# Remote-control toy humanoid robot

**Who and why**
- For children of 8 and up, bought as a gift from a brand that sells online.
- The buyer sees it first in a video, so it must move, grip and shoot. It then travels singly by parcel and must work when unpacked.

**What it does**
- Travels and turns on smooth indoor floors at 0.2 m/s or more, with legs that visibly stride.
- Lifts each arm from hanging to above level within 1.5 s.
- One hand grips and holds 30 g. The other arm shoots at least four soft suction darts per loading.
- Speaks, plays music, and obeys a hand-held remote from 7 m in front.

**Size and supply**
- At least 300 mm tall, at most 1.2 kg.
- With arms down it fits a padded bay of 400 x 400 x 200 mm.
- 3.7 V supply, shared with the brand's other toys; half an hour of play; charged within 3 hours from 5 V USB.
- The remote runs on household cells.

**Rough handling**
- 50 N pressed on the head.
- 0.4 N m forced on an arm at the shoulder, 10 N on a leg, 15 N on a finger.
- A 1 m drop in its carton.

**Safety**
- EN 71-1 and EN 62115.
- Darts at least 57 mm long, at most 0.05 J each. Pencils and the like must not be fired.
- Cells reached only with a tool; cover screws stay with their covers.

**Volume and price**
- 100,000 a year.
- Ex-works cost aim 20 euros, for a shop price near 80.

**Maker**
- A toy factory with its own toolroom, plastics and rubber presses, metal stamping, die casting, painting, printing and assembly lines, and the usual suppliers of electronics, motors, wire parts, springs and packaging.

## Design

**1. What the brief loads**

I budget 0.9 kg and a height of 350 mm. That leaves about 24 mm of padding above and below in the 400 mm bay. The head load goes through neck, torso, pelvis and hips into the feet. A child's hand on an arm, finger or muzzle is worse than any working load, so those drives must give way.

**2. Striding without walking**

A true biped must stand on one leg. With the legs 50 mm off centre, that asks 0.9 x 9.81 x 0.05 = 0.44 N m at a hip, plus several more drives; the price rules it out. Rigid legs on wheels are cheapest but don't stride. I put a driven axle in each foot and let the legs swing passively by ±10°.
- A link inside each leg, 131 mm long like the leg from hip to ankle, makes a parallelogram that keeps the torso level with the feet.
- A rocker in the pelvis takes a peg from each thigh, so the legs swing against each other.
- The body's weight spreads the legs with about 900 N mm/rad (0.63 kg x 9.81 x 131 mm, plus the legs' share). Two 13.6 N/mm springs, 12 mm from the pivot, give 2 x 13.6 x 12² x (10/13.5)² = 2150 N mm/rad, so the legs centre themselves.
- The hip shaft is 5 mm C45. Under the head load each leg carries (50 + 6) / 2 = 28 N, 37 mm out from the pelvis: 28 x 37 / 12.3 = 84 MPa.

**3. Feet that drive and steer**

Each foot has its own 130-size motor. Together they glide, opposed they should turn, pulsed in turn they stride. The train is 4 x 4 x 3.8 = 60.8 to 1. At 0.7 mN m and 85% efficiency it gives 0.036 N m, or 2.3 N at a 32 mm wheel.

The drive axle lies 46 mm ahead of the ankle, because two level arms move the centre of mass about 20 mm forward. Free rollers stand 26 mm behind. The cost is grip: with the body over the ankles, the driven wheels carry only 26/72 of the weight, 3.2 N. A full stride against the springs takes (2150 - 900) x 0.175 / 131 = 1.7 N of grip, so friction above 0.5 has to be shown, or the springs softened.

**4. Arms that yield**

The claw arm (117 g, centred about 75 mm out) and its 30 g load at 148 mm ask about 0.13 N m. A 130 motor with a 30 to 1 worm and two 4 to 1 stages gives 0.7 mN m x 480 x 0.44 = 0.148 N m. The worm's 5.7° lead holds the arm up without current.

A worm can't be driven backwards, so a forced arm would break teeth. A sprung face clutch between output gear and arm slips at about 0.31 N m: above the motor's need, below the child's 0.4. Slipping puts 0.31/0.010 = 31 N on the output teeth, about 40 MPa at module 0.5. The output gear and the gear that drives it are therefore glass-filled nylon; the feet's are acetal.

The shoulder axis points 20° down, so the arm swings outward as it rises.

**5. Five darts from one motor**

Five latches would need five releases. Instead a gear motor turns a five-barrel drum with a ring of ramps. Each ramp draws one sprung hammer back 8 mm and drops it: 2.85 N x 8 mm = 0.023 J.

A fixed pin in every barrel stops a solid stick short of the hammer; a pencil doesn't even enter the barrel's 5.7 mm mouth. A hollow dart passes over the pin, and the hammer's two tines strike the dart's rim. A clutch slips at about 0.12 N m if the muzzle is held.

**6. A claw that yields**

A motor closing the fingers directly would stall on every object. Here a snail cam only opens them, and a spring of 8.4 to 11 N shuts them. Less the 2.1 N opening spring, 6.3 N x 8.5/50 leaves about 1 N at the tips together, against 0.3 N of payload. Rubber pads supply the friction.

**7. Shells split so that no mould needs a slide**

Head, torso, pelvis, limbs and feet are pairs of ABS halves with 1.6 mm walls. Necks, bearings and cable holes are shaped along the mould's opening or lie on the seam. T-shaped necks are trapped when the next pair closes, so these joints need no extra hardware. This serves the cost aim more than any other choice.

**8. Control and supply**

Radio reaches round corners but adds a radio at each end and its approval. Infrared is cheaper and should do 7 m when aimed. One receiver sits in a dish behind the smoked visor, open 62° to every side.

One 600 mAh lithium-ion cell (size 14500) gives the 3.7 V. Moves are timed, without encoders; only the launcher has a switch, which reports each shot. The controller runs both feet, or one shoulder with claw or drum, which keeps the current to 2 A.

The remote has 27 keys on one silicone mat, and two AAA cells.

**Making**
- Shells, trim and gear cases: injection-moulded ABS, 0.6° draft, screw bosses 5.4 mm across. The claw hub's pin holes and rod guide are drilled afterwards.
- Visor and lenses: moulded polycarbonate.
- Most gears, wheels, cam, ramp ring, links: acetal. Hammer, tappet and drum coupling slide on acetal, so they are PA6.
- Tyres and finger pads: moulded TPE. Dart cups: TPE moulded over sawn PP tube.
- Key mat: pressed silicone. Dart grip: die-cut foam.
- Shafts and pins: bright wire, knurled where wheels press on. Springs: coiled.
- Boards: FR4.
- Bought: four 130 motors, two N20 gear motors, worms, cell, loudspeaker, receiver, dowels, contacts, screws, washers, retaining rings, leaf switch, cable ties, charging lead.

**Wiring**
- A pair runs down each leg, with slack at hip and ankle.
- Each forearm's cores run in a 3.6 mm hose outside the body. A cable tie behind each wall takes a pull.
- Plugs, sockets and first cores share a colour.

**Assembly and service**
1. Grease and close the four gearboxes.
2. Lay gearbox and rollers in the sole's forks; close the foot, then the shin round it.
3. Hang thighs and links on their shafts, add rocker and springs, close the pelvis.
4. Build each arm on its shoulder gearbox and test it as a unit.
5. Screw loudspeaker and main board into the torso's back half. Lay head, pelvis and arms in it, plugging in each lead; close the front.
6. Fit cell, cover and shoulder pods. Lay key mat and board in the remote's top, close it with the base, and fit cells and door.
7. Service: the cell needs two captive screws. Head, arms and board come out once the pods are off and the torso is open. The feet come apart only after the thighs' glued plates are prised off.

**Check against the brief**
- Height: met, about 350 mm.
- Bay: met. About 300 mm over the forearms, 345 over the hoses, 140 deep.
- Mass: 0.9 kg is an estimate that may rise by a tenth; to be weighed.
- Speed: 0.25 m/s calculated; to be tested on a low cell. Only 2 mm lies under the shoes, so carpet is out.
- Turning: not shown. The rollers don't swivel but skid sideways under up to 46/72 of the weight; their drag has to be worked out against the tyres' grip, and if it is too much, they must become swivelling castors.
- Arm lift: 100° at 110°/s is 0.9 s; to be tested with the payload.
- Grip of 30 g: to be tested on smooth objects.
- Darts: met, five of 60 mm; at most 0.023 J from the spring. Blocking of other objects: to be tested.
- Remote at 7 m: to be tested. From behind it relies on reflections.
- Stride, speech and music: ±10° at the hips, a voice chip and a 28 mm loudspeaker; to be tested.
- Supply: met, 3.7 V, and AAA cells in the remote.
- Half an hour of play: met by calculation, 0.6 Ah / 0.9 A is 40 minutes in normal running; to be timed. At the 1.5 A limits it would be 24 minutes, but only starts or a jammed wheel reach them: at 1.3 mN m a motor the feet would push 2 x 2.3 x 1.3/0.7 = 8.5 N, while even with both arms level the driven wheels carry 0.9 x 9.81 x (26 + 20)/72 = 5.6 N and slip first.
- Charging: 0.6 Ah / 0.3 A is 2 hours plus the taper; to be tested.
- Head, 50 N: this overcomes the rocker's springs, so the legs may slide apart to their stops. The hip shaft holds: even twice its 84 MPa is below C45's yield of about 340. Stops, shells and pins to be tested.
- Shoulder, 0.4 N m: in mid-travel the clutch slips first, by calculation, but at friction 0.2 only at 0.37 N m, so the spring's tolerance must be worked out; at both ends the stops in the pod take the load. Both to be tested.
- Leg, 10 N: less the springs' 375 N mm, the thigh's slot meets the link shaft with (10 x 131 - 375) / 13.6 = 69 N; to be tested. Finger, 15 N: forced shut, its neck meets the hub's ledge with about 15 x 50 / 6 = 125 N; stress to be calculated, then tested.
- Carton drop, EN 71-1 and EN 62115: to be tested.
- Tool access and captive screws: met on both cell covers.
- Cost: not costed; parts, moulds and labour at 100,000 a year are still to be summed against the 20 euros. Slide-free moulds, infrared, timed moves and one gearbox design for both feet serve it.
- Weak spots still open: cam and ramps ask about 0.055 N m of the gear motors' rated 0.06; they stall only at 0.18, but their life has to be tested. And the loudspeaker's plastic clamp will lose force over the years and should become steel.

design.py (build123d, millimetres) builds the pieces and their assembly, and ends with product, the parts list, where each made piece names the folder of its shop programs. Its other words: bodies: what moves as one, the first standing still; joins: how the copies of a body hold; joints: a tree, each at 0 in the pose drawn; stops: copies that meet at the end of a range; loops: pins that close a linkage; couples: gears, screws, belts and cables; followers: pushed along until they touch; rolls: how it runs on the floor; springs: their two ends; cables: drawn only; order: each copy with the way it comes from, and how far; show: about six seconds of the product at work; along: threaded on before the wire is fixed; beside: lies by the product; bends: pressed aside as the other moves; yearly: how many are made in a year; spec: the ratings, loads, sizes and flows of such a product; drives: what moves each axis; tools: tool points with their payload. Part 1 of 4:

FILE: design.py
"""Remote-control toy humanoid: wheeled feet, swinging legs, two lifting arms, a dart launcher and a three-finger claw.

Every half shell is drawn on its parting plane (z = 0) and grows toward +z, the way its mould opens; y is up.
Rows of a sculpted body: (place along it, from, to, height of the first half, of the second half, fullness[, crown]).
Corners of an outline: (x, y[, radius]).
"""

import math
from functools import cache

from build123d import *


# ---- Mouldings and their screws
WALL = 1.6
CASE_WALL = 1.4
TRIM = 1.6  # thickness of a trim plate
RELIEF = 1.2  # height of a raised panel
DRAFT = 0.6
PLAY = 0.15
TALL = 60  # taller than any half shell
FRONT, BACK = 0, 1
OUTER, INNER = 0, 1
SCREW_D, SCREW_L, PILOT, SCREW_HOLE = 2.6, 10, 2.0, 2.8  # thread-forming screws, which lock themselves
BOSS_D, WELL_D, WELL_WALL, WELL_FLOOR, SOCKET = 5.4, 5.6, 1.2, 1.8, 1.2
PEG_D = 3  # pegs of the trim plates
LEAD = 0.4  # lead-in of a bore or socket
PRESS, PRESS_ABS, MOTOR_PRESS = 0.06, 0.04, 0.04  # interference in acetal, in ABS and on a motor's shaft, each over a knurl

# ---- Skeleton
HEIGHT = 350
SHOULDER_Z, HIP_Z, KNEE_Z, ANKLE_Z = 269, 169, 112, 38
POD_X, LEG_X, FOOT_X, HEAD_Y = 84, 50, 55, 3
AXIS_Z, AXIS_TILT = 258, 20  # the shoulder's axis under the middle of the pod; it points out and down
ELBOW, UPPER_L, SPLAY = 27.5, 15, 3  # along that axis; from there to the forearm; the forearm's outward lean
HANG = 18  # the forearm's forward slant when the arm hangs
LIFT_RANGE, STRIDE, FINGER_RANGE = 100, 10, 60
LIFT = {1: 81, -1: 3}
FINGER_OPEN = 45

# ---- Head
HEAD = [(275, -9, 9, 32, 10, 0.62), (283, -17, 17, 33, 15, 0.58), (294, -23, 23, 32.5, 21, 0.56), (308, -26, 26, 31, 25, 0.56), (320, -26.5, 26.5, 29.5, 26, 0.57), (HEIGHT + 1, -26, 26, 28, 26, 0.57)]
HEAD_DOME, NECK_Z = 29, 277.5
EAR_Z, EAR_R, EAR_X, EAR_THICK, EAR_STALK, EAR_PEG = 313, 11.5, 35, 6, 8, 5
VISOR, VISOR_T, VISOR_BACK = [(8, 301.5), (32, 307), (32, 360)], 1.4, ((300, 16.5), (354, 3.5))  # its rear edge: height, distance from the seam
VISOR_PEGS = [(-11, 311), (11, 311)]
CHIN, CHIN_SLOTS, CHIN_HOLE = [(-6, 279.5, 1), (6, 279.5, 1), (8.5, 295, 1), (-8.5, 295, 1)], (288, 291.5), 283.5
JAW = [(9.8, 283, 1), (14, 285.5, 2), (22, 302, 1), (10.8, 298.5, 1)]
HELMET = [(-13, 298, 5), (13, 298, 5), (19.5, 360), (-19.5, 360)]
DISC_D, DISC_T = 15, 2.5  # the red ear discs
RECEIVER_Z, RECEIVER_SEAT, RECEIVER_VIEW = 317, 26, 62  # it lies in a dish behind the visor, and sees so many degrees to every side
RECEIVER = (6, 7, 4)
HEAD_SCREWS = [(0, 331, 8), (0, 303, 14)]  # x, y, height of the boss's end over the parting
HEAD_NECK = (6.5, 9)  # half width and half depth

# ---- Torso
CHEST = [(199, -28, 28, 23, 22, 0.7), (210, -36, 36, 25.5, 26, 0.7), (222, -44, 44, 28, 30, 0.72), (237, -52.5, 52.5, 30, 32, 0.76), (252, -56, 56, 32, 33, 0.78), (268, -55, 55, 33, 33, 0.78), (279, -51, 51, 29.5, 30, 0.76), (288, -46, 46, 20, 23, 0.74), (297, -41, 41, 13, 16, 0.72)]
CHEST_DOME, WAIST_Z = 5, 203
NECK_SEAT = [(11.5, NECK_Z - PLAY, 4), (20, 283, 8), (27.5, 296)]
BARREL = [(36, 15), (43, 23), (52, 28), (62, 30)]  # x, radius
PACK, PACK_TOP, PANEL, PANEL_TOP = (31, 218, 275), 54, (22, 207), 37.5  # half width, lower and upper edge
BAY = (27.5, 221.5, 238)  # for a 14500 cell with its protection board
COVER_SCREWS, PLUG_WELL = [(-24.5, 251), (24.5, 251)], (15.5, 247.3)  # the well's inner and upper edge
COVER_TOES, TOE_W, TOE_REACH = (-13, 13), 12, 1.5  # a cell cover hooks under its housing at the edge that has no screw
CAPTIVE_L, CAPTIVE_THREAD, CAPTIVE_WAIST, CAPTIVE_HOLE = 12, 5, 1.9, 2.3  # a cover's screws are waisted and stay in it
CELL_PLUG, CELL_PLUG_AT = (8, 4.6, 8.5), (20.5, 243.5, 39.5)  # stowed in the well; its lead pulls 40 out to the fingers
SPEAKER_Z, SPEAKER_D, SPEAKER_H, SPEAKER_RIM, SPEAKER_FRONT = 256.5, 28, 5, 1.2, 51.2
CLAMP_X, CLAMP_LEVEL, CLAMP_BOW = 19.5, 41.8, 0.3  # the loudspeaker's clamp bows so far when it is screwed down
CELL_D, CELL_L = 14.8, 52
BOARD_BACK, BOARD_T = 30.2, 1.6
BOARD = [(19, 209.5, 1), (19, 222, 1), (27.5, 222, 1), (27.5, 271, 2)]
BOARD_SCREWS = [(-23, 267), (23, 267), (0, 217)]
SWITCH_AT, USB_AT, CHARGE_LAMP_AT = (-11, 213.6), (11, 213.6), (0, 211.4)
HOSE_D, HOSE_AT, WIRE_D = 3.6, (24.6, 207.6), 1.1
TIE_W, TIE_T, TIE_HEAD, TIE_DEPTH = 2.5, 1, (5, 4.7, 3.6), 7.5  # a cable tie behind each wall takes a pull on a hose
HOSE_LOOP = {1: [(176, -22, 204), (120, 20, 153), (66, 42, 163), (32, 52, 196)], -1: [(-170, -10, 158), (-138, 2, 124), (-98, 17, 177), (-50, 46, 211)]}  # to the left, to the back, up
# JST PH sockets on the main board: x, y, nets from pin 1 on; the loudspeaker's is on its back
SOCKETS = {"left foot": (-13.5, 227, "FOOT_B1 FOOT_B2"), "right foot": (13.5, 227, "FOOT_A1 FOOT_A2"), "left shoulder": (0, 248, "ARM_A1 ARM_A2"), "right shoulder": (0, 241, "ARM_B1 ARM_B2"),
           "claw": (-5.5, 227, "HAND_A1 HAND_A2"), "launcher": (4, 227, "GND SHOT HAND_B1 HAND_B2"), "lamp": (0, 257, "GND LAMP"), "receiver": (0, 266, "IR_VCC GND IR"), "speaker": (-21.5, 243, "SPEAKER1 SPEAKER2")}
SOCKET_PITCH = 2
CELL_PADS, CELL_PADS_AT, CELL_PITCH = "CELL GND NTC", (24.3, 244.2), 4.2  # from below, and 7 or more from the shoulder motor's sleeved terminals
LAMP_PADS, LAMP_PADS_Y = {"GND": -1.8, "LAMP": 1.8}, 10.5
LENS_Z, LENS_D, BEZEL_D, LENS_SEAT = 246.5, 23, 34, 27.5
LAMP_BOARD, LAMP_LEVEL, LAMP_SCREW = (13, 44), 18, 18
COLLAR = [(8, 224, 2), (11, 233), (14, 260, 3), (29, 271, 20), (39.5, 284, 4), (35, 302)]
COLLAR_PEGS = [(-19, 271), (19, 271)]
PECTORAL = [(20, 236, 2), (41, 243, 6), (45, 262, 10), (42, 279, 1), (31, 268, 12), (20, 259, 2)]
STUDS, STUD_D = [(29.5, 257), (34, 262.5), (38.5, 268)], 6  # three rings on the left breast
COLLAR_LINES, GROOVE_W, GROOVE_DEEP = (287, 290.5), 1, 0.5
FLANK = [(11, 208, 1), (24, 208, 2), (36, 234, 1), (13, 222, 2)]
ABDOMEN = [(-6, 206, 1), (6, 206, 1), (9, 221, 1), (-9, 221, 1)]
TORSO_SCREWS = [(s * x, y, level) for s in (1, -1) for x, y, level in ((54.5, 287, 4), (52, 249.5, 4), (39, 228, 4))]
POD_NECK, POD_NECK_Z, POD_FLARE = (12, 10.5), 265.2, 3  # the flare leads a pod's front on from above, past a raised forearm

# ---- Pelvis
PELVIS = [(145, -27, 27, 24, 19, 0.75), (156, -33, 33, 31, 24, 0.75), (170, -37, 37, 34, 27, 0.75), (186, -38, 38, 33, 28, 0.7), (196, -37, 37, 31, 28, 0.68), (207, -35, 35, 28, 27, 0.68)]
CROTCH_Z, CROTCH_X, POCKET_X, POCKET_Z, POCKET_DEPTH = 149, 18.5, 19, 186.5, (30, 25)
# The edge of a thigh's pocket in the front and the back half; it passes through the whole wall, which so ends blunt
POCKET_EDGE = [(POCKET_X, 155, 2), (28.5, 167, 20), (25.5, POCKET_Z, 1)], [(POCKET_X, 160, 2), (26, 168.5, 20), (26, POCKET_Z, 1)]
WAIST_RING = (197.8, 202)
WAIST_NECK = (12, 14)
BELT = [(0, 164, 2), (19, 177, 3), (20, 187.5, 1), (45, 187.5), (45, 196.5)]
BELT_PEGS = [(-16, 191.5), (16, 191.5), (0, 171)]
BUCKLE, BUCKLE_TOP = [(0, 180, 4), (9, 189, 8), (9.5, 199.5, 3), (-9.5, 199.5, 3), (-9, 189, 8)], 36.5
BUCKLE_RIB = [(0, 185.5), (1.1, 190.8), (4.6, 195), (0, 193)]
HIP_PANEL, KEEL = [(20.8, 175.5, 0.6), (24.5, 177.5, 1), (25.5, 186.4, 0.6), (21.4, 186.4, 0.6)], [(0, 152, 2), (16.5, 162, 2), (17.5, 174, 1), (0, 162.5)]
WAIST_SCREWS, CROTCH_SCREWS = ([(s * x, y, level) for s in (1, -1)] for x, y, level in ((26, 194.5, 6), (7.5, 154, 8.5)))  # the lower two lie on either side of the rocker's pivot
PELVIS_SCREWS = WAIST_SCREWS + CROTCH_SCREWS
HIP_D, HIP_L, LINK_D, PIN_D, RUN = 5, 136, 5, 3, 0.15  # RUN is the play of a running bore
CLIP_D, CLIP_GROOVE, CLIP_T = 9, 4, 0.7  # DIN 6799 retaining ring 4
LINK_AT, LINK_X, LINK_SHAFT_L, LINK_HUB = (-13, 4), 51, 110, 8  # the parallel link's pivots, from hip and ankle
CRANK, CRANK_D, CRANK_ROOT, ROCKER_ARM, ROCKER_T, ROCKER_PIVOT = 10, 7, 8.6, 13.5, 3.2, 5.5
ROCKER_Z, SHELF_Z = HIP_Z - CRANK + 1, HIP_Z - CRANK + 4.5
# Together 2150 N mm/rad at the legs, against 900 with which the body's weight spreads them
HIP_SPRING = dict(wire=1, outer=6, active_coils=6, free_length=15, fitted_length=13)
HIP_SPRING_X, ROCKER_W = 12, 17

# ---- Legs
THIGH = [(96, -32, 22, 22.5, 29, 0.74), (119, -32, 22, 22.5, 29, 0.74), (145, -27, 21, 19, 29, 0.74), (168, -23.5, 19, 14.5, 29, 0.76), (178, -21.5, 17, 12, 27.5, 0.76), (186, -16, 12, 7, 22, 0.7)]
THIGH_TOP = 183
THIGH_HEM = [(-45, 119.5), (-15, 118.5, 3), (-12.5, 99.5, 11), (12.5, 99.5, 11), (15, 117, 3), (35, 118)]
KNEE_D, KNEE_SEAT = 21, (23.5, 29.5)
KNEE_POST, KNEE_PEG, KNEE_PEG_AT = 9, 5.4, (-2, 125)  # these two lock the shin in the thigh
HIP_PAD = (15.6, LEG_X - CROTCH_X - 0.2)
LEG_WIRE_AT, PLUG_HOLE = (5, 177.5), (7.4, 5.4)  # passes a JST PH plug
THIGH_SCREWS = [(4, 139, 6), (6, 157.5, 6)]  # driven from outside, under the red plate
PLATE = [(-14, 180, 2), (-16, 146, 4), (-2, 128, 4), (12.5, 136, 4), (12, 170, 4), (4, 180, 4)]
PLATE_TOP = [(182, 16), (175, 19.5), (143, 25.5), (126, 23.5)]
PLATE_SIDES = [(5, 0), (20, 1), (27, 4.2)]  # height, inset: it is bevelled all round
PLATE_PEGS = [(-3, 155), (-3, 141)]
SHIN = [(16, -28, 24, 40, 30, 0.75), (42, -28, 27, 41, 30.5, 0.75), (57, -26, 29, 40.5, 30, 0.72), (73, -24, 27, 34, 28.5, 0.7), (88, -25, 22, 25, 26.5, 0.68), (100, -27, 19, 20.3, 25.5, 0.7), (112, -24, 16, 17.5, 23, 0.76), (135, -21.5, 15, 15.5, 23, 0.76)]
SHIN_TOP = 131
SHIN_HEM = [(-45, 60), (-24, 58, 4), (-13, 40), (14, 30), (45, 34)]
SHIN_COLLAR = [(-40, 97), (-13, 97, 1), (-16, 106, 1), (-40, 107)]
SHIN_PLATE = [(62.5, 0), (62.8, 16), (76, 10.5, 20), (92.7, 15), (93, 0)]  # height, half width
ANKLE_D, ANKLE_SEAT, CAP_PEG, CAP_T, CAP_NOTCHES = 30, (42.5, 32), 6, 3.5, 6
SHIN_SCREWS = [(8, 90, 6), (16, 61, 14)]

# ---- Feet
SHOE = [(-77, -22, 44, 43, 43, (0.8, 0.64), 9), (-35, -23, 44.5, 44, 44, (0.8, 0.65), 9), (-29, -23, 39, 44, 44, (0.8, 0.66), 9), (-20, -22, 27, 44, 44, (0.8, 0.76), 8), (-10, -21, 20, 44, 44, (0.8, 0.9), 8), (5, -21, 19.5, 43, 43, (0.8, 0.92), 8), (41, -21, 19.5, 41, 41, (0.8, 0.92), 8)]
TOE, HEEL, SOLE_Z = 36, 24, 2
SOLE, SOLE_TOP, SOLE_LIPS = [(-60, 0), (-59, 32), (12, 32), (35, 21), (35.5, 0)], 4.3, (-28, 8)
AXLE_FORKS, ROLLER_FORKS = (-6.5, 21.2), (-11.1, 11.1)  # they hold both axles on the sole while the foot is closed
BAND = [(-62, 48), (-54, 33, 20), (-37, 19, 6), (-27, 12, 3), (33, 12, 2), (33, 16, 1), (-19, 16.5, 5), (-34, 34, 20), (-41, 52)]
TOWER, TOWER_W = [(-42, 8), (14, 8), (12, 36, 7), (-42, 41, 6)], 27
LUG, LUG_W = [(-38, 30), (10, 30), (7, 48, 7), (-14, 53, 7), (-38, 47)], 12
INSTEP = (-33, 49, 9, 11)  # y, z, diameter, half length
FOOT_SCREWS = [(-67.5, 11, 4), (13.3, 10.6, 20), (-25.5, 43.5, -2)]
WHEEL_D, WHEEL_W, TYRE, WHEEL_X, AXLE_Y, AXLE_L = 32, 5.4, 2, 26, -46, 74
TYRE_RIB = (1.4, 0.6)  # width and height of the rib that keeps a tyre on its wheel
ROLLER_D, ROLLER_W, ROLLER_X, ROLLER_Y = 15, 6, 16, 26
STAY_AT, STAY_L = (3, 25), 50  # the pin that takes the gearbox's torque
ANKLE_PIN_L, LINK_PIN_L = 68, 20

# ---- Gears, module 0.5
MODULE, PRESSURE_ANGLE, BACKLASH, SHIFT, CENTRE_PLAY = 0.5, 20, 0.06, 0.35, 0.08
PINION, SPUR, WORM_WHEEL, AXLE_GEAR, ARM_GEAR = 10, 40, 30, 38, 40  # teeth
WHEEL_FACE, PINION_FACE, GEAR_PIN, GEAR_PIN_L, GEAR_BORE = 3, 4.8, 2, 14, 2.1
WORM_D, WORM_L, WORM_FROM, WORM_MESH = 5, 10, 2.1, 8.7  # pitch diameter, length; its start and the mesh from the motor's front
MOTOR_D, MOTOR_FLATS, MOTOR_L, MOTOR_CAP, MOTOR_TABS, MOTOR_BOSS, MOTOR_BOSS_H, MOTOR_SHAFT_L = 20.1, 15.1, 25, 5, 3, 6.1, 1.6, 9  # 130 can
MOTOR_TAB_X = 6.6
FOOT_TRAIN = (40, -25, 10)  # directions from the axle to each next shaft
FOOT_CASE = [(-57.6, 4.5, 11), (-4, 4.5, 4), (7.5, 14, 4), (7.5, 31, 4), (-23, 31.5, 8), (-35, 37, 11), (-54, 33.5, 5), (-57.6, 24, 10)]
FOOT_CASE_Z, FOOT_CASE_SCREWS, FOOT_MOTOR_Z = (-23, -9), [(-49.5, 30.7), (3.6, 16)], -7.3
ARM_TRAIN = (-30, -90)
ARM_CASE = [(-24.7, -40.9, 2), (18, -40.9, 5), (24.4, -34.5, 5), (23, -0.3, 12), (5.5, 12.4, 12), (-6, 12.4, 12), (-24.7, -10, 5)]
ARM_POCKET = [(-23, -39.2), (15.3, -39.2, 2), (15.3, -27.2), (19.4, -22.7), (19.4, -15.2), (14.7, -10.4), (7, -10.4), (2.3, -15.2), (2.3, -18.8), (-23, -18.8)]
ARM_CASE_AT, ARM_CASE_TOP, ARM_CASE_SCREWS, ARM_CASE_PEG, ARM_RING = -58.5, 13.7, [(20.5, -31.5), (-21.2, -13.5)], -23, 17.4  # its parting along the shoulder's axis
JOURNAL, HUB_ROUND, HUB_SQUARE, HUB_FLANGE, HUB_END, OUTPUT_TOP = 14, 5.2, 14.6, 21, 8.1, 10.1
SPLINE_CORE, SPLINE_R, SPLINE_W = 7.6, 5.3, 1.6  # a clutch disc slides on six splines
CLUTCH_Z, CLUTCH_T, CLUTCH_TEETH, CLUTCH_RISE, CLUTCH_SLOPE = 18.5, 3, 6, 0.8, 30
# Gears, clutches, cam and ramps are greased. With the friction of its splines the clutch slips at 0.31 N m (friction 0.15; 0.37 at 0.2).
CLUTCH_SPRING = dict(wire=1.4, outer=14, active_coils=3, free_length=18.5, fitted_length=11)  # 49 N

# ---- Arms
POD = [(-25, -31, 29, 29, 29, 0.57), (-16, -39, 36.5, 36, 36, 0.57), (-7, -37, 40, 38, 38, 0.57), (4, -27, 39.5, 35, 35, 0.57), (23.5, -17, 35.5, 30, 30, 0.56)]
POD_DOME, POD_FACE, POD_SEAT = 15, -21.5, 13  # its inner face from its middle; its outer face along the shoulder's axis
CREST, CREST_H = [(-8, 50), (-9.5, 8, 6), (-3, -5, 7), (10, 0, 8), (18, 20, 10), (18.5, 50)], 1.4
POD_SCREWS = [(-4, 24, 10), (-12.5, -27, 6)]
UPPER_ARM = [((-17.6, -7.3), (-7, 17.7)), ((-16.5, -9.6), (1.5, 12.5)), ((-16.2, -12), (10.5, 2)), ((-16.5, -14.8), (15.5, -9.5)), ((-17, -19), (17, -19))]  # round sections, from inside to outside of the bend
ROOT_R, ROOT_END = 13, 0
STOP_W, STOP_L, STOP_RIB = 8, 3, ((-16, 8), (-4, 14))  # the lug on the upper arm's root, and the reach of the pod's two ribs that it meets
UPPER_SCREWS = [(-3, -2, 0)]
ELBOW_NECK = (8, 9)
FOREARM = [(-86, -26, 26, 26, 26, 0.58), (-70, -29.5, 29.5, 29, 29, 0.58), (-42, -32, 32, 31, 31, 0.58), (-21, -30, 30, 29, 29, 0.58), (-9, -25.5, 25.5, 25.5, 25.5, 0.57), (3, -17.5, 17.5, 17.5, 17.5, 0.56)]
FOREARM_L, CUFF_R, CUFF_END = {1: 77, -1: 80}, 26.5, {1: 88, -1: 100}
DISC_S, DISC_R, DISC_X = 36, 10, 37.5
DISC_DISH = (6, 0.2)  # radius and depth: a deeper dish would lock in the mould
FOREARM_SCREWS = [(s * x, y, level) for s in (1, -1) for x, y, level in ((15.5, -10.5, 4), (23.5, -58, 0))]
FOREARM_RING, FOREARM_TAB = (3.5, 7.5), 3.5
SHIELD = [(20, -19, 3), (21.5, -48, 10), (10, -72, 3)]
SIGHT_LENS, SIGHT_BAR = (4.5, 74, 90), (18, 46, 54)
SIGHT = [(16, 26), (22, 33), (35, 35.5), (37, 37), (58, 37), (64, 33.5), (72, 32.5), (92, 27), (96, 22)]  # along the forearm, height
SIGHT_W, FIN_W, FIN = 7, 6, [(16, 26), (26, 36), (52, 38), (58, 27)]
ARM_PANEL, ARM_BEZEL_D, ARM_LENS_D, ARM_LENS_TOP, ARM_RIB_W = (23, 17, 68, 6), 22, 10, 35, 2
N20, N20_GEARS, N20_CAN, N20_SHAFT, N20_FLAT, N20_SHAFT_L, N20_S = (10, 12), 9, 15, 3, 2.5, 10, {1: 44, -1: 53}  # N20 gear motor
HUB_GAP = 1.6  # from its front to the hub on its shaft, whose thrust the cradle's front rib takes

# ---- Launcher
BORES, BORE_R, BORE_D, TUBE_D, MUZZLE_S = 5, 10.5, 5.25, 7.6, 118
RING_S, DRUM_S, DRUM_D = 77, 78, 32.2  # the ramp ring's front, the drum's back
GRIP_T, GRIP_HOLE = 1.5, 4.6  # the foam between them, which holds the darts
MUZZLE_R, MUZZLE_END, MUZZLE_FLANGE = 20, 113, CUFF_END[-1] - WALL - 3 * PLAY
DRUM_KEYS = [(11.5, 36), (11.5, 180)]  # radius, angle
RAMP_R, RAMP_LIFT, RAMP_ARC, RAMP_CLIFF, RAMP_T = (16.5, 19.3), 8, 60, 6, 2
# A pin in each barrel stops all but a hollow dart short of the hammer, whose two tines strike the dart's rim on either side of the pin's wall
GUARD_W, GUARD_S, GUARD_FLOOR, GUARD_PIN, GUARD_TIP, TINES = 2.7, 69, 70.8, 2.6, 80, ((7.8, 8.85), (12.15, 13.6))
GUARD_LEAD = (0.7, 1.6)  # width and length of the lead-in that steers the tines past that wall
COUPLING_S = 58.8  # the face of the drum's clutch
DRUM_SPRING = dict(wire=1, outer=13.2, active_coils=3, free_length=24, fitted_length=13.2)  # 20 N: the drum slips at 0.12 N m, half of what strips the gear motor
HAMMER_X, HAMMER_T, HAMMER_SHOULDER, HAMMER_TAIL = 14.5, 3, 46, 24
SHOT_SWITCH, SHOT_SWITCH_AT = (8, 5, 4), (-3, 17.6)
HAMMER_SPRING = dict(wire=0.4, outer=6, active_coils=12, free_length=36, fitted_length=17)  # 2.4 to 3.3 N, 23 mJ
DART_D, DART_WALL, DART_L, CUP_D, CUP_SLEEVE = 5, 1, 54, 12, 7  # the sleeve stops on the barrel's mouth

# ---- Claw
FINGERS, KNUCKLE_R, KNUCKLE_S, LEVER, NOSE = (42, 162, 282), 19.5, 97.5, 8.5, 4
FINGER = [(-5.3, -5.3, 5.2), (5.3, -5.3, 5.2), (7, 19), (9, 21, 1), (8, 26, 1), (-9, 51, 3), (-16.5, 47, 2), (-4, 22, 2), (-5.3, 8)]  # drawn shut: outward, along
FINGER_W, FINGER_WALL, FINGER_PEGS, FINGER_DISC = 11, 1.3, [(-2.5, 29), (-8.5, 40.5)], (1.8, 21.5, 7)
PAD, PAD_T, PAD_TEETH = [(-17.3, 44.5), (-10, 45), (-6, 42.5), (1, 28), (-1.5, 20), (-9, 19)], 4, 8
HUB_R, HUB_FRONT, HUB_WEB, PALM_R, EAR_T, KNUCKLE_HOLE, ROD_L = 20, 91.5, 86.9, 13.3, 2.4, 1.95, 46
HUB_POCKET, KNUCKLE_PIN_L = 82.15, 16  # the floor of the opening spring's pocket
NOSE_NECK, LEDGE = 2.1, (5.4, 6.5)  # the neck behind a finger's nose, and the stretch of it that a ledge on the hub bears
CAM_R, CAM_W, CAM_LOW, CAM_ARCS = 8, 2.8, 49, (250, 20, 65)  # degrees of rise, dwell and fall
TAPPET_S, TAPPET_NOSE, TAPPET_ARM = 60.3, 2, 17
CLAW_SPRING = dict(wire=0.7, outer=10, active_coils=10, free_length=48)  # shuts the claw, 8.4 to 11 N
OPENING_SPRING = dict(wire=0.45, outer=7.6, active_coils=8, free_length=22)  # opens it as far as the cam lets it, 2.1 to 0.9 N

# ---- Handset; its halves part on the underside of its board
HANDSET = [(40, -33, 2), (44, -36, 4), (64, -36, 4), (72, -29, 4), (63, 11, 4), (66, 23, 4), (57, 36, 4)]
HANDSET_TOP, HANDSET_BEVEL, KEY_PANEL, KEY_PANEL_H, KEY_TOP = 6.5, 2.5, [(53, -27, 1), (59, -20, 1), (51, 27.5, 5)], 0.5, 9.5
HANDSET_BASE, GRIP_X, GRIP_BASE = 15, 43, 20  # depth of the middle; inner edge and depth of the grips
HANDSET_SCREWS = [(s * x, y, -4.5) for s in (1, -1) for x, y in ((56.5, 21), (61, -26))]
# Keys, each by its right half about its contact: plain, middle of a cross, its upper, its outer, demo, program, stop
KEY, KEY_MIDDLE, KEY_UPPER = [(7, -2.5, 1), (7, 2.5, 1)], [(5, -3.75, 1), (5, 3.75, 1)], [(5.3, -3.25, 1), (11, 1.4, 1), (9.5, 3, 1)]
KEY_OUTER = [(-4.5, 4.55, 1), (-4.5, -4.55, 1), (0.9, -8.95, 1), (4.5, -6.5, 1), (4.5, 6.5, 1), (0.9, 8.95, 1)]  # whole
KEY_DEMO, KEY_PROGRAM, KEY_STOP = [(12, -3.5, 1), (14, -1.5, 1), (10, 3.5, 1)], [(0, -4.5, 2), (11.5, -0.5, 1), (10, 4, 1)], [(7.5, -2.5, 1), (11, 0, 1), (7.5, 2.5, 1)]
CROSS_AT, CROSS_REACH, KEY_ROWS = (32.5, 12.5), (11.5, 9), {-5.5: (8.7, 32.5), -13: (24, 40), -20.5: (8, 24, 40)}
DEMO_Y, PROGRAM_Y, STOP_Y, PILOT_LAMP_AT = 17, 7.5, -13, (0, 24)
MAT, MAT_T, MAT_SQUEEZE, KEY_TRAVEL, PILL_D, MAT_PEG_D, MAT_PEGS = [(54.5, -25, 2), (50, 26.5, 2)], 1, 0.15, 0.8, 3.6, 2.6, [(-49, -5.5), (49, -5.5)]
HANDSET_BOARD, EMITTER_Y, HANDSET_PADS = [(55, -26, 2), (50, 34, 2)], 27.5, {"VCC": (-14, 3.5), "GND": (-14, 7)}
HANDSET_BAY, HANDSET_BAY_FLOOR, DOOR_SCREW = (25.5, -24, 0), 4.1, (0, 5.5)  # for two AAA cells (IEC LR03)
AAA_D, AAA_L, AAA_PIP, AAA_PITCH = 10.3, 44.3, (3.7, 1.2), 10.8
CONTACT, CONTACT_SLOT, CONTACT_TAG, PIP_REACH = (8.6, 0.3), 1, 2.4, 1.4  # a plate's width and thickness, its groove, its tag, a plus contact's dimple, which meets the lowest pip of IEC 60086-2
USB_A, USB_MICRO, USB_LEAD_D = ((12, 4.5, 12), (16, 8, 28)), ((6.85, 1.8, 6.5), (10.6, 7, 20)), 2.6  # shell and grip of the charging lead's plugs


# ======== Features that many pieces share

def tan(degrees):
    return math.tan(math.radians(degrees))


def polar(r, degrees, about=(0, 0)):
    return about[0] + r * math.cos(math.radians(degrees)), about[1] + r * math.sin(math.radians(degrees))


def rect(x0, x1, y0, y1, r=0):
    return [(x0, y0, r), (x1, y0, r), (x1, y1, r), (x0, y1, r)]


def other_side(corners):
    return [(-c[0], *c[1:]) for c in reversed(corners)]


def symmetric(corners):
    """A whole outline from its right half."""
    return [*corners, *other_side([c for c in corners if c[0]])]


def outline(corners, z=0, inset=0):
    """A closed wire of lines and corner arcs, moved in by inset."""
    points = [Vector(c[0], c[1], z) for c in corners]
    turn = math.copysign(1, sum(p.cross(q).Z for p, q in zip(points, points[1:] + points[:1])))
    bends = []
    for before, p, after, corner in zip(points[-1:] + points, points, points[1:] + points[:1], corners):
        a, b = (p - before).normalized(), (after - p).normalized()
        p += Vector(-a.Y - b.Y, a.X + b.X) * (turn * inset / (1 + a.dot(b)))
        if len(corner) > 2 and corner[2]:
            r, half = max(corner[2] - inset * math.copysign(1, a.cross(b).Z * turn), 0.2), math.acos(a.dot(b)) / 2
            bends.append((p - a * r * math.tan(half), p + (b - a).normalized() * r * (1 / math.cos(half) - 1), p + b * r * math.tan(half)))
        else:
            bends.append((p,))
    edges = []
    for bend, following in zip(bends, bends[1:] + bends[:1]):
        edges += [Edge.make_three_point_arc(*bend)] if len(bend) > 1 else []
        edges.append(Edge.make_line(bend[-1], following[0]))
    return Wire(edges)


def prism(corners, z0, z1, draft=DRAFT, inset=0):
    """An outline at z0 that narrows toward z1; a negative draft widens it."""
    if not draft:
        return Solid.extrude(Face(outline(corners, z0, inset)), (0, 0, z1 - z0))
    return Solid.make_loft([outline(corners, z0, inset), outline(corners, z1, inset + abs(z1 - z0) * tan(draft))], ruled=True)


def peg(x, y, d, z0, z1, draft=DRAFT):
    """A round post, d across at z0, that narrows toward z1."""
    base, h = Plane((x, y, z0), x_dir=(0.8, 0.6, 0), z_dir=(0, 0, z1 - z0)), abs(z1 - z0)
    return Solid.make_cone(d / 2, d / 2 - h * tan(draft), h, base) if draft else Solid.make_cylinder(d / 2, h, base)


def lead_in(x, y, d, z, way=1, size=LEAD):
    """The chamfer at the mouth of a bore that runs from z along way."""
    return peg(x, y, d + 2 * size + 0.2, z - 0.1 * way, z + (size + 0.1) * way, 45)


def tube(x, y, d, bore, z0, grip=0):
    """A hollow post with its free end at z0; its tapered bore has its size grip further in."""
    return peg(x, y, d, z0, TALL, -DRAFT).cut(peg(x, y, bore + 2 * (grip + 1) * tan(DRAFT), z0 - 1, TALL + 1), lead_in(x, y, bore, z0))


def rib(x0, x1, y0, y1, z0=0, z1=TALL):
    """A rib with its free edge at z0."""
    return prism(rect(x0, x1, y0, y1), z0, z1, -DRAFT)


def gap(x0, x1, y0, y1, depth, r=0):
    """A notch that opens to the parting."""
    return prism(rect(x0, x1, y0, y1, r), -1, depth)


def rod(start, end, d):
    way = Vector(end) - Vector(start)
    return Solid.make_cylinder(d / 2, way.length, Plane(start, x_dir=(0, 0, -1), z_dir=way))


def across(profile, y, whole):
    """A profile (x, radius) turned about a line along x: the half above the parting, or all of it."""
    axis, face = Axis((0, y, 0), (1, 0, 0)), Face(outline([(c[0], y + c[1], *c[2:]) for c in profile]))
    return Solid.revolve(face.rotate(axis, -90), 360, axis) if whole else Solid.revolve(face, 180, axis)


def twin(shape):
    return shape.mirror(Plane.YZ)


def pair(*shapes):
    return [*shapes, *map(twin, shapes)]


def joined(*shapes):
    return shapes[0].fuse(*shapes[1:]) if shapes[1:] else shapes[0]


def common(a, b):
    return Compound(a.intersect(b).solids())


def section(along, place, a0, a1, height, full0, full1, crown, foot, lean):
    """Half a cross-section, from a1 over the crown to a0. Fullness 0.55 is an ellipse, 1 nearly square."""
    rise = height - foot
    lean = min(lean * rise, 0.2 * (a1 - a0))
    net = [(a1, foot), (a1 - lean * full1, foot + rise * full1), (crown + (a1 - lean - crown) * full1, height),
           (crown + (a0 + lean - crown) * full0, height), (a0 + lean * full0, foot + rise * full0), (a0, foot)]
    net = [(place, a, z) if along == "x" else (a, place, z) for a, z in net]
    return Wire([Edge.make_bspline(net, [0, 0, 0, 0, 1, 1, 2, 2, 2, 2], 3), Edge.make_line(net[-1], net[0])])


def domed(row, depth):
    """Rows that close an end over depth."""
    place, a0, a1, height, full0, full1, crown = row
    return [(place + depth * (1 - math.sqrt(1 - f * f)), crown + (a0 - crown) * f, crown + (a1 - crown) * f, height * f, full0, full1, crown)
            for f in (0.07, 0.2, 0.3, 0.4, 0.5, 0.6, 0.7, 0.8, 0.87, 0.93, 0.97, 0.99, 1)]


def even(rows, count):
    """Rows at even steps, on curves that pass through the given ones and never overshoot them."""
    steps = [math.hypot(b[0] - a[0], max(abs(v - u) for u, v in zip(a[1:4], b[1:4]))) for a, b in zip(rows, rows[1:])]
    rates = [[(v - u) / h for u, v in zip(a, b)] for a, b, h in zip(rows, rows[1:], steps)]
    slopes = [rates[0], *([2 * p * q / (p + q) if p * q > 0 else 0 for p, q in zip(a, b)] for a, b in zip(rates, rates[1:])), rates[-1]]
    out = []
    for i in range(count):
        s, k = i * sum(steps) / (count - 1), 0
        while k < len(steps) - 1 and s > steps[k]:
            s, k = s - steps[k], k + 1
        t, h = s / steps[k], steps[k]
        out.append([(1 + 2 * t) * (1 - t) ** 2 * a + t * (1 - t) ** 2 * h * p + t * t * (3 - 2 * t) * b + t * t * (t - 1) * h * q
                    for a, b, p, q in zip(rows[k], rows[k + 1], slopes[k], slopes[k + 1])])
    return out


def body(rows, half, inset=0, start=0, end=0, along="y", count=18):
    """One half of a sculpted body, moved in by inset; start and end are the depths of its domes. An inset body reaches 1 past the parting."""
    rows = [(*r[:3], r[3 + half], *(r[5] if isinstance(r[5], tuple) else (r[5], r[5])), r[6] if r[6:] else (r[1] + r[2]) / 2) for r in rows]
    rows = (domed(rows[0], start) if start else rows[:1]) + rows[1:-1] + (domed(rows[-1], -end)[::-1] if end else rows[-1:])
    rows, sections = even(rows, count), []
    for k, (place, a0, a1, height, *shape) in enumerate(rows):
        before, after = rows[max(k - 1, 0)], rows[min(k + 1, count - 1)]
        rates = [(after[i] - before[i]) / (after[0] - before[0]) * way for i, way in ((1, -1), (2, 1), (3, 1))]
        in_start, in_end = start and place < rows[0][0] + start, end and place > rows[-1][0] - end
        slide = sum(rates) / 3 / math.hypot(1, sum(rates) / 3) if in_start or in_end else 0  # in a dome the wall is measured along the body too
        d0, d1, dz = (inset * (math.hypot(1, rate) - slide * rate if not slide else min(math.hypot(1, rate) - slide * rate, 1.1)) for rate in rates)
        lean = tan(1.2) * min(math.hypot(1, max(map(abs, rates[:2]))), 4)
        sections.append(section(along, place + inset * slide, a0 + d0, a1 - d1, height - dz, *shape, -(abs(inset) > PLAY), lean))
    return Solid.make_loft(sections)


def below(z=0):
    return Solid.make_box(900, 900, TALL, Plane((-450, -450, z - TALL)))


@cache
def inside(skin, *which):
    """All that lies within the middle of a half shell's wall or below its parting: ribs and bosses end there."""
    return skin(*which, WALL / 2) + below()


def raised(surface, *outlines):
    """Panels that stand out as far as the given surface."""
    return common(surface, joined(*(prism(corners, 0, TALL) for corners in outlines)))


def bosses(screws):
    return [tube(x, y, BOSS_D, PILOT, level, 3) for x, y, level in screws]


def wells(screws):
    """Each well ends in a socket that takes the end of its boss, and so locates the halves."""
    socket = BOSS_D + 0.25
    return [peg(x, y, WELL_D + 2 * WELL_WALL, -level - SOCKET, TALL, -DRAFT).cut(peg(x, y, socket, -level, -level - 2 * SOCKET, 0), lead_in(x, y, socket, -level - SOCKET)) for x, y, level in screws]


def well_bores(screws):
    return [peg(x, y, WELL_D, WELL_FLOOR - level, TALL + 5, -DRAFT) + peg(x, y, SCREW_HOLE, -level - 0.5, WELL_FLOOR - level + 1, 0) for x, y, level in screws]


def peg_holes(pegs, z0):
    return [peg(x, y, PEG_D + 0.1, z0, TALL, 0) for x, y in pegs]


def toes(places, edge):
    """Hooks under a cover's edge at y = edge; the cover lies on z = 0."""
    hook = [(edge, 0.5), (edge, -WALL - 0.1), (edge - TOE_REACH, -WALL - 0.1), (edge - TOE_REACH, -WALL - 1.5, 0.6), (edge + 1.5, -WALL - 1.5, 0.8), (edge + 1.55, 0.5)]
    return [along_x(hook, TOE_W / 2).moved(Pos(x, 0)) for x in places]


def toe_slots(places, edge, top):
    """They run up the bay's wall from inside and leave a lip."""
    return [gap(x - TOE_W / 2 - 0.8, x + TOE_W / 2 + 0.8, edge - TOE_REACH - 0.1 - top * tan(DRAFT), edge + 1, top - WALL) for x in places]


def captive_bore(x, y, top):
    """Room for a captive screw's thread, above its pilot hole."""
    return peg(x, y, SCREW_HOLE + 0.2, top + WALL + CAPTIVE_THREAD + 0.4 - CAPTIVE_L, TALL, -DRAFT) + peg(x, y, PILOT, top - CAPTIVE_L - 1, top, 0)


def neck(size):
    """A T-shaped neck under an end face at y = 0; the next link's halves close round it."""
    (wide, deep), under = size, WALL + 2 * PLAY
    return prism(symmetric([(wide, 1), (wide, -under), (wide + 3.5, -under), (wide + 3.5, -under - 2.4)]), 0, deep)


def neck_bore(size):
    return gap(WALL - size[0], size[0] - WALL, -5.5, 3.5, size[1] - WALL)


def neck_seat(size, deeper=0):
    return gap(-size[0] - PLAY, size[0] + PLAY, -3, 1, size[1] + PLAY + deeper)


def along_x(corners, half_width, inset=0):
    """An outline (y, z) drawn across the pull."""
    return Solid.extrude(Plane.YZ.offset(-half_width) * Face(outline(corners, inset=inset)), (2 * half_width, 0, 0))


def trim_pegs(surface, pegs, thickness=TRIM):
    """Pegs that reach from a trim plate through the wall under it."""
    tops = [max(p.Z for p, _ in surface(0).find_intersection_points(Axis((x, y, 0), (0, 0, 1)))) for x, y in pegs]
    return [common(peg(x, y, PEG_D, top - 3.5, TALL, 0), surface(-thickness / 2)) for (x, y), top in zip(pegs, tops)]


def turned(*corners):
    """A profile (radius, z) turned about z."""
    return Solid.revolve(Plane.XZ * Face(outline(corners)), 360, Axis.Z)


# ======== The skin: each link's outer shape, moved in by t

@cache
def head_body(half, t):
    return body(HEAD, half, t, end=HEAD_DOME, count=20)


@cache
def head_skin(half, t):
    back = EAR_X - EAR_THICK + t
    ear = across([(15, 0), (EAR_X + 0.3 - t, 0), (EAR_X + 0.3 - t, EAR_R - t, 2 - t), (back + 0.3, EAR_R - t), (back - 0.3, EAR_STALK - t), (15, EAR_STALK + 0.5 - t)], EAR_Z, t)
    return common(joined(head_body(half, t), *pair(ear)), prism(rect(-EAR_X, EAR_X, NECK_Z, HEIGHT + 9), -2, TALL, inset=t))


@cache
def chest_body(half, t):
    return body(CHEST, half, t, end=CHEST_DOME, count=22)


def chest_plan(t):
    return prism(symmetric([(70, WAIST_Z), (70, 310), (NECK_SEAT[-1][0] + 8, 310), *NECK_SEAT[::-1]]), -2, TALL, inset=t)


@cache
def torso_skin(half, t):
    (x0, r0), (x1, r1), (x2, r2), (x3, r3) = BARREL
    barrel = across([(x0, 0), (x3 + 0.5 - t, 0), (x3 + 0.5 - t, r3 - t, 3 - t), (x2, r2 - 1.05 * t, 20), (x1, r1 - 1.25 * t, 20), (x0, r0 - 1.5 * t)], SHOULDER_Z, t)
    parts = [common(chest_body(half, t), chest_plan(t)), *pair(common(barrel, prism(rect(0, x3, WAIST_Z, HEIGHT), -2, TALL, inset=t)))]
    if half == BACK:  # the pack for the cell, the loudspeaker and the board
        wide, low, high = PACK
        parts += [prism(rect(-PANEL[0], PANEL[0], PANEL[1], low + 8, 4), 4, PANEL_TOP - t, inset=t), prism(rect(-wide, wide, low, high, 5), 3, (PANEL_TOP if t else PACK_TOP) - t, inset=t)]
        parts += [prism(rect(-wide, wide, BAY[2], high, 5), 3, PACK_TOP - t, inset=t)] * bool(t)
    return joined(*parts)


@cache
def pelvis_body(half, t):
    return body(PELVIS, half, t, count=12)


def pelvis_plan(t):
    return prism(rect(-50, 50, CROTCH_Z, WAIST_Z - PLAY), -2, TALL, inset=t)


@cache
def pelvis_skin(half, t):
    skin = common(pelvis_body(half, t), pelvis_plan(t))
    return skin + prism(BUCKLE, 20, BUCKLE_TOP - t, 2, inset=t - 0.5) if half == FRONT else skin


@cache
def thigh_body(half, t):
    return body(THIGH, half, t, count=16)


@cache
def thigh_skin(half, t):
    return common(thigh_body(half, t), prism(rect(-50, 50, 80, THIGH_TOP), -2, TALL, inset=t)) + peg(0, KNEE_Z, KNEE_D - 2 * t, KNEE_SEAT[half] - t, 8, -DRAFT)


@cache
def shin_body(half, t):
    return body(SHIN, half, t, count=20)


@cache
def shin_skin(half, t):
    return joined(shin_body(half, t), peg(0, ANKLE_Z, ANKLE_D - 2 * t, ANKLE_SEAT[half] - t, 15, -DRAFT), peg(0, KNEE_Z, 15 - 2 * t, KNEE_SEAT[half] - WALL - PLAY - t, 10, -DRAFT))


@cache
def shoe_body(t):
    return body(SHOE, OUTER, t, start=TOE, end=HEEL, along="x", count=34)


@cache
def foot_skin(t):
    y, z, d, long = INSTEP
    foot = -0.5 * bool(t)
    shoe = common(shoe_body(t), prism(rect(-100, 60, SOLE_Z, 80), -2, TALL, inset=t))
    return shoe + joined(prism(TOWER, foot, TOWER_W - t, inset=t), prism(LUG, foot, LUG_W - t, inset=t), peg(y, z, d - 2 * t, foot, long - t), peg(0, ANKLE_Z, 12 - 2 * t, foot, TOWER_W + 1 - t))


@cache
def pod_body(t):
    return body(POD, FRONT, t, end=POD_DOME, along="x", count=22)


@cache
def pod_skin(t):
    seat = [polar(r, 90 - AXIS_TILT, polar(POD_SEAT, -AXIS_TILT, (0, AXIS_Z - SHOULDER_Z))) for r in (-50, 70)]
    crest = common(pod_body(t - CREST_H), prism(CREST, -0.5 * bool(t), TALL, inset=t))
    return common(pod_body(t), prism([(POD_FACE, seat[0][1]), *seat, (POD_FACE, seat[1][1])], -2, TALL, inset=t)) + crest


@cache
def upper_arm_skin(t):
    rounds = []
    for inner, outer in UPPER_ARM:
        way, middle = Vector(outer) - Vector(inner), (Vector(outer) + Vector(inner)) / 2
        r = way.length / 2 - t
        rounds.append(Plane(middle, x_dir=way) * section("y", 0, -r, r, r, 0.56, 0.56, 0, -bool(t), tan(1.5)))
    bend = common(Solid.make_loft(rounds), prism(rect(-40, 40, PLAY - UPPER_L, 40), -2, TALL, inset=t))
    root = across([(ROOT_END - 0.3 + t, 0), (POD_SEAT + 2.5, 0), (POD_SEAT + 2.4, ROOT_R - t - 0.1 * bool(t)), (ROOT_END + t, ROOT_R - t)], 0, t)
    return bend + root.moved(ON_AXIS)


ON_AXIS = Rot(0, 0, -AXIS_TILT - SPLAY) * Pos(-ELBOW, 0, 0)  # the shoulder's axis, seen from the elbow


@cache
def forearm_body(t):
    return body(FOREARM, FRONT, t, count=14)


@cache
def forearm_skin(side, half, t):
    r, end = CUFF_R - t / math.cos(math.pi / 8), CUFF_END[side]
    facets = [polar(r, 45 * k) for k in range(8 if t else 5)]
    cuff = Solid.extrude(Plane.XZ.offset(FOREARM_L[side] - 8) * Face(outline(facets)), (0, FOREARM_L[side] - 12 - end, 0))
    disc = across([(24, 0), (DISC_X + 0.3 - t, 0), (DISC_X + 0.3 - t, DISC_R - t, 3.3 - t), (24, DISC_R + 1 - t)], -DISC_S, t)
    disc = common(disc, prism(rect(0, DISC_X, -end, 0), -2, TALL, inset=t))
    parts = [common(forearm_body(t), prism(rect(-50, 50, -FOREARM_L[side], 0), -2, TALL, inset=t)), common(cuff, prism(rect(-50, 50, -end, 0), -2, TALL, inset=t)), *pair(disc)]
    if half == BACK:
        parts.append(ridge(FIN, FIN_W, t))
    elif side < 0:
        parts.append(ridge(SIGHT, SIGHT_W, t))
    else:
        parts.append(peg(0, -DISC_S, ARM_BEZEL_D - 2 * t, ARM_LENS_TOP - t, 22, -8))
    if half == FRONT:
        panel = rect(-ARM_PANEL[0], ARM_PANEL[0], -ARM_PANEL[2], -ARM_PANEL[1], ARM_PANEL[3]) if side > 0 else symmetric(SHIELD)
        parts.append(common(forearm_body(t - RELIEF), prism(panel, 5, TALL, inset=t)))
    return joined(*parts)


def ridge(profile, wide, t):
    """A hollow fin along the forearm; profile: (along, height)."""
    corners = [(-profile[0][0] + 1, 15), *((-s, h) for s, h in profile), (-profile[-1][0] - 1, 15)]
    return common(along_x(corners, wide + 2, t), prism(rect(-wide - 1, wide + 1, -110, 5), 10, TALL, 2.5, inset=t))


# ======== Shells. Each link's openings are its windows (formed from outside) and its notches (formed from the parting).

HEAD_ON = Pos(0, NECK_Z)
WAIST_ON = Pos(0, WAIST_Z - PLAY) * Rot(0, 0, 180)
POD_ON = Pos(POD_X + POD_FACE - PLAY, POD_NECK_Z) * Rot(0, 0, 90)
AXIS_IN_POD = Pos(0, AXIS_Z - SHOULDER_Z) * Rot(0, 0, -AXIS_TILT)
CASE_IN_TORSO = Pos(POD_X, SHOULDER_Z) * AXIS_IN_POD * Pos(ARM_CASE_AT, 0)


def head_openings(half):
    notches = [neck_bore(HEAD_NECK).moved(HEAD_ON), *pair(rod((EAR_X - 3, EAR_Z, 0), (EAR_X + 1, EAR_Z, 0), EAR_PEG + 0.1))]
    if half == BACK:
        return well_bores(HEAD_SCREWS), notches
    vents = [prism(rect(-3.5, 3.5, y - 0.7, y + 0.7, 0.5), 25, TALL, -DRAFT) for y in CHIN_SLOTS]
    light = peg(0, RECEIVER_Z, 4.6, RECEIVER_SEAT - 1, RECEIVER_SEAT + 2, -3) + peg(0, RECEIVER_Z, 4.4, RECEIVER_SEAT + 0.7, RECEIVER_SEAT + 6, -RECEIVER_VIEW)
    return [*peg_holes(VISOR_PEGS, 20), *vents, peg(0, CHIN_HOLE, 2.4, 25, TALL, -DRAFT), light], notches


def make_head_front():
    wide, high, deep = RECEIVER
    with BuildPart() as shell:
        add(head_skin(FRONT, 0))
        add([raised(head_body(FRONT, -RELIEF), CHIN), raised(head_body(FRONT, -RELIEF / 2), JAW, other_side(JAW))])
        add(head_skin(FRONT, WALL), mode=Mode.SUBTRACT)
        frame = prism(rect(-wide / 2 - 1.4, wide / 2 + 1.4, RECEIVER_Z - high / 2 - 1.4, RECEIVER_Z + high / 2 + 1.4, 1), RECEIVER_SEAT - 2.8, TALL, -DRAFT)
        dish = peg(0, RECEIVER_Z, 4.4, RECEIVER_SEAT - 1, RECEIVER_SEAT + 4, -RECEIVER_VIEW)
        add(common(joined(frame, dish, *bosses(HEAD_SCREWS)), inside(head_skin, FRONT)))
        with Locations((0, RECEIVER_Z, RECEIVER_SEAT - deep / 2)):
            Box(wide + 0.15, high + 0.15, deep, mode=Mode.SUBTRACT)  # the infrared receiver's pocket
        add(neck(HEAD_NECK).moved(HEAD_ON))
        add(sum(head_openings(FRONT), []), mode=Mode.SUBTRACT)
    return shell.part


def make_head_back():
    with BuildPart() as shell:
        add(head_skin(BACK, 0))
        add(raised(head_body(BACK, -RELIEF), HELMET))
        add(head_skin(BACK, WALL), mode=Mode.SUBTRACT)
        add(common(joined(*wells(HEAD_SCREWS)), inside(head_skin, BACK)))
        add(neck(HEAD_NECK).moved(HEAD_ON))
        add(sum(head_openings(BACK), []), mode=Mode.SUBTRACT)
    return shell.part

def behind_visor():
    return along_x([*VISOR_BACK, (370, VISOR_BACK[1][1]), (370, -TALL), (200, -TALL), (200, VISOR_BACK[0][1])], 200)


def make_visor():
    with BuildPart() as visor:
        add(raised(head_body(FRONT, -VISOR_T - PLAY), symmetric(VISOR)))
        add(behind_visor(), mode=Mode.SUBTRACT)
        add(head_body(FRONT, -PLAY), mode=Mode.SUBTRACT)
        add(trim_pegs(lambda t: head_body(FRONT, t), VISOR_PEGS))
    return visor.part


def make_ear_disc():
    r = DISC_D / 2
    with BuildPart() as disc:
        add(turned((0, 0), (r, 0), (r - 0.05, DISC_T - 0.5, 1), (0, DISC_T)))
        with Locations((0, 0, -1.4)):
            Cylinder(EAR_PEG / 2, 2.8)
        Cylinder(EAR_PEG / 2 - 1.2, 3, align=(Align.CENTER, Align.CENTER, Align.MAX), mode=Mode.SUBTRACT)
    return disc.part


def torso_openings(half):
    notches = [neck_seat(HEAD_NECK, HEAD_Y if half == BACK else -HEAD_Y).moved(HEAD_ON), neck_seat(WAIST_NECK).moved(WAIST_ON), *pair(neck_bore(POD_NECK).moved(POD_ON))]
    if half == FRONT:
        return [peg(0, LENS_Z, LENS_D + 0.1, LENS_SEAT - 1, TALL, -DRAFT), *peg_holes(COLLAR_PEGS, 24)], notches
    grille = [(0, SPEAKER_Z), *(polar(4.6 * ring, 60 / ring * k, (0, SPEAKER_Z)) for ring in (1, 2) for k in range(6 * ring))]
    (sx, sy), (ux, uy), (hx, hy) = SWITCH_AT, USB_AT, HOSE_AT
    windows = [prism(rect(-BAY[0], BAY[0], BAY[1], BAY[2], 2), PANEL_TOP, TALL, -DRAFT), prism(rect(PLUG_WELL[0], BAY[0] - 0.3, BAY[2] - 2, PLUG_WELL[1], 1.5), PANEL_TOP - 3, TALL, -DRAFT),
               *(peg(x, y, 2.6, PACK_TOP - 2.5, TALL, 0) for x, y in grille), *(captive_bore(x, y, PACK_TOP) for x, y in COVER_SCREWS),
               prism(rect(sx - 2.6, sx + 2.6, sy - 1.4, sy + 1.4), PANEL_TOP - 2.5, TALL, 0),  # the slide switch's lever
               prism(rect(ux - 4.5, ux + 4.5, uy - 1.7, uy + 2.3, 0.8), PANEL_TOP - 2.5, TALL, 0),  # the micro USB socket
               peg(*CHARGE_LAMP_AT, 2, PANEL_TOP - 2.5, TALL, 0),
               *pair(prism(rect(hx - 1.9, hx + 1.9, WAIST_Z - 5, hy + 1.9, 1.8), -1, TALL, -DRAFT))]  # open to the seam: a hose is laid in with its plug on
    return windows + well_bores(TORSO_SCREWS), notches + toe_slots(COVER_TOES, BAY[1], PACK_TOP)


def bulkhead():
    """The rib whose two notches carry a shoulder gearbox."""
    face = ARM_CASE_TOP + 0.35
    seats = [rod((face - 2, y, 0), (face + 3, y, 0), d + 0.1) for y, d in ((0, ARM_RING), (ARM_CASE_PEG, 5))]
    return rib(face, face + 1.2, ARM_CASE_PEG - 7, 26).cut(*seats).moved(CASE_IN_TORSO)


def make_torso_front():
    with BuildPart() as shell:
        add(torso_skin(FRONT, 0))
        add(raised(chest_body(FRONT, -RELIEF), PECTORAL, other_side(PECTORAL), FLANK, other_side(FLANK), ABDOMEN))
        rings = [peg(x, y, STUD_D, 20, TALL, -DRAFT) - peg(x, y, STUD_D - 2 * GROOVE_W, 19, TALL + 1) for x, y in STUDS]
        add([torso_skin(FRONT, WALL), *(ring - chest_body(FRONT, GROOVE_DEEP - RELIEF) for ring in rings)], mode=Mode.SUBTRACT)
        keeper = rib(-CASE_WALL - 1.5, -CASE_WALL - 0.3, 1.5, 8, 7).moved(CASE_IN_TORSO)
        lamp = bosses([(0, LENS_Z + s * LAMP_SCREW, LAMP_LEVEL) for s in (1, -1)])
        seat = peg(0, LENS_Z, LENS_D + 3.4, LENS_SEAT, TALL, -DRAFT)
        add(common(joined(*bosses(TORSO_SCREWS), *pair(bulkhead(), keeper), *lamp, seat), inside(torso_skin, FRONT)))
        add(pair(neck(POD_NECK).moved(POD_ON)))
        add(sum(torso_openings(FRONT), []), mode=Mode.SUBTRACT)
    return shell.part


def make_torso_back():
    with BuildPart() as shell:
        add(torso_skin(BACK, 0))
        add(torso_skin(BACK, WALL), mode=Mode.SUBTRACT)
        posts = bosses([*((x, y, BOARD_BACK) for x, y in BOARD_SCREWS), *((s * CLAMP_X, SPEAKER_Z, CLAMP_LEVEL) for s in (1, -1))])
        posts += [peg(x, y, BOSS_D, PACK_TOP + 1 - CAPTIVE_L, TALL, -DRAFT) for x, y in COVER_SCREWS]
        r, front = SPEAKER_D / 2, SPEAKER_FRONT
        seat = turned((r - 2, TALL), (r - 2, front), (r + 0.15, front), (r + 0.15, front - 1.8), (r + 1.4, front - 1.8), (r + 1.4, TALL)).moved(Pos(0, SPEAKER_Z))
        add(common(joined(*wells(TORSO_SCREWS), *pair(bulkhead()), *posts, seat), inside(torso_skin, BACK)))
        add(peg(*BOARD_SCREWS[2], BOSS_D, BOARD_BACK + SCREW_L + 1, PANEL_TOP - WALL / 2, -DRAFT))  # room for the lower screw of the board
        add(peg(*BOARD_SCREWS[2], PILOT + 0.06, BOARD_BACK + 1, BOARD_BACK + SCREW_L - 0.4), mode=Mode.SUBTRACT)
        add(pair(neck(POD_NECK).moved(POD_ON)))
        add(sum(torso_openings(BACK), []), mode=Mode.SUBTRACT)
    return shell.part


def make_collar():
    with BuildPart() as collar:
        add(common(chest_body(FRONT, -TRIM - PLAY), prism(symmetric(COLLAR), 0, TALL) + peg(0, LENS_Z, BEZEL_D + 2, 20, TALL)))
        add(chest_plan(0.1), mode=Mode.INTERSECT)
        with Locations((0, LENS_Z, LENS_SEAT)):
            add(turned((0, 0.5), (BEZEL_D / 2 + 0.1, 0.5), (BEZEL_D / 2, 4.2), (LENS_D / 2 + 2, 7.5), (0, 7.5)))  # the bezel
        add(chest_body(FRONT, -PLAY), mode=Mode.SUBTRACT)
        add(peg(0, LENS_Z, LENS_D + 0.2, LENS_SEAT, TALL, -DRAFT), mode=Mode.SUBTRACT)
        add([rib(-45, 45, y, y + GROOVE_W, 5) - chest_body(FRONT, GROOVE_DEEP - TRIM - PLAY) for y in COLLAR_LINES], mode=Mode.SUBTRACT)
        add(trim_pegs(lambda t: chest_body(FRONT, t), COLLAR_PEGS))
    return collar.part


def make_chest_lens():
    r, high = LENS_D / 2, 10
    with BuildPart() as lens:
        add(turned((0, high), (4.5, high), (4.8, high - 1), (r - 0.1, high - 3.5, 3), (r, 0), (r + 1.7, 0), (r + 1.7, -1.2), (r - 1.5, -1.2), (r - 1.6, high - 4.6, 1.5), (4.5, high - 2.4), (0, high - 2)))
    return lens.part


def cover(corners, screws, bay, toe_places):
    """A plate over a bay (half width, lower and upper edge), hooked at its lower edge and screwed at the other."""
    wide, low, high = bay
    with BuildPart() as plate:
        with BuildSketch():
            add(Face(outline(corners)))
            with Locations(*screws):
                Circle(CAPTIVE_HOLE / 2, mode=Mode.SUBTRACT)
        extrude(amount=WALL)
        with BuildSketch():
            with Locations((0, (low + high) / 2)):
                RectangleRounded(2 * wide, high - low, 2.2)
                RectangleRounded(2 * wide - 2.4, high - low - 2.4, 1, mode=Mode.SUBTRACT)
        extrude(amount=-1.5)  # the rim that locates it in the bay
        add(toes(toe_places, low))
    return plate.part


def make_cell_cover():
    (_, y), (wide, low, high) = COVER_SCREWS[1], BAY
    return cover(symmetric([(wide + 2, low, 1), (wide + 2, y + 4, 3), (PLUG_WELL[0] - 2, y + 4, 3), (PLUG_WELL[0] - 2, high + 2, 2)]), COVER_SCREWS, BAY, COVER_TOES)


def make_speaker_clamp():
    """A springy strap. It is drawn straight, with its pad into the magnet that it presses."""
    with BuildPart() as clamp:
        with BuildSketch():
            SlotOverall(2 * CLAMP_X + 7, 7)
            with Locations((-CLAMP_X, 0), (CLAMP_X, 0)):
                Circle(SCREW_HOLE / 2, mode=Mode.SUBTRACT)
        extrude(amount=-WALL)
        add(prism(rect(-WALL / 2, WALL / 2, -2.5, 2.5), 0, SPEAKER_FRONT - SPEAKER_H - CLAMP_LEVEL + CLAMP_BOW))
    return clamp.part


def pelvis_openings(half):
    pocket = prism([(POCKET_X, 140), *POCKET_EDGE[half], (50, POCKET_Z), (50, 140)], -1, POCKET_DEPTH[half])
    notches = [neck_bore(WAIST_NECK).moved(WAIST_ON), *pair(pocket), rod((0, CROTCH_Z - 1, 0), (0, CROTCH_Z + 3, 0), ROCKER_PIVOT + RUN)]
    if half == BACK:
        return well_bores(PELVIS_SCREWS), notches
    return peg_holes(BELT_PEGS, 24), notches + [gap(x - 3, x + 3, CROTCH_Z + 1.1, CROTCH_Z + 2, level + SOCKET + 0.2) for x, _, level in CROTCH_SCREWS]  # room for the lower wells
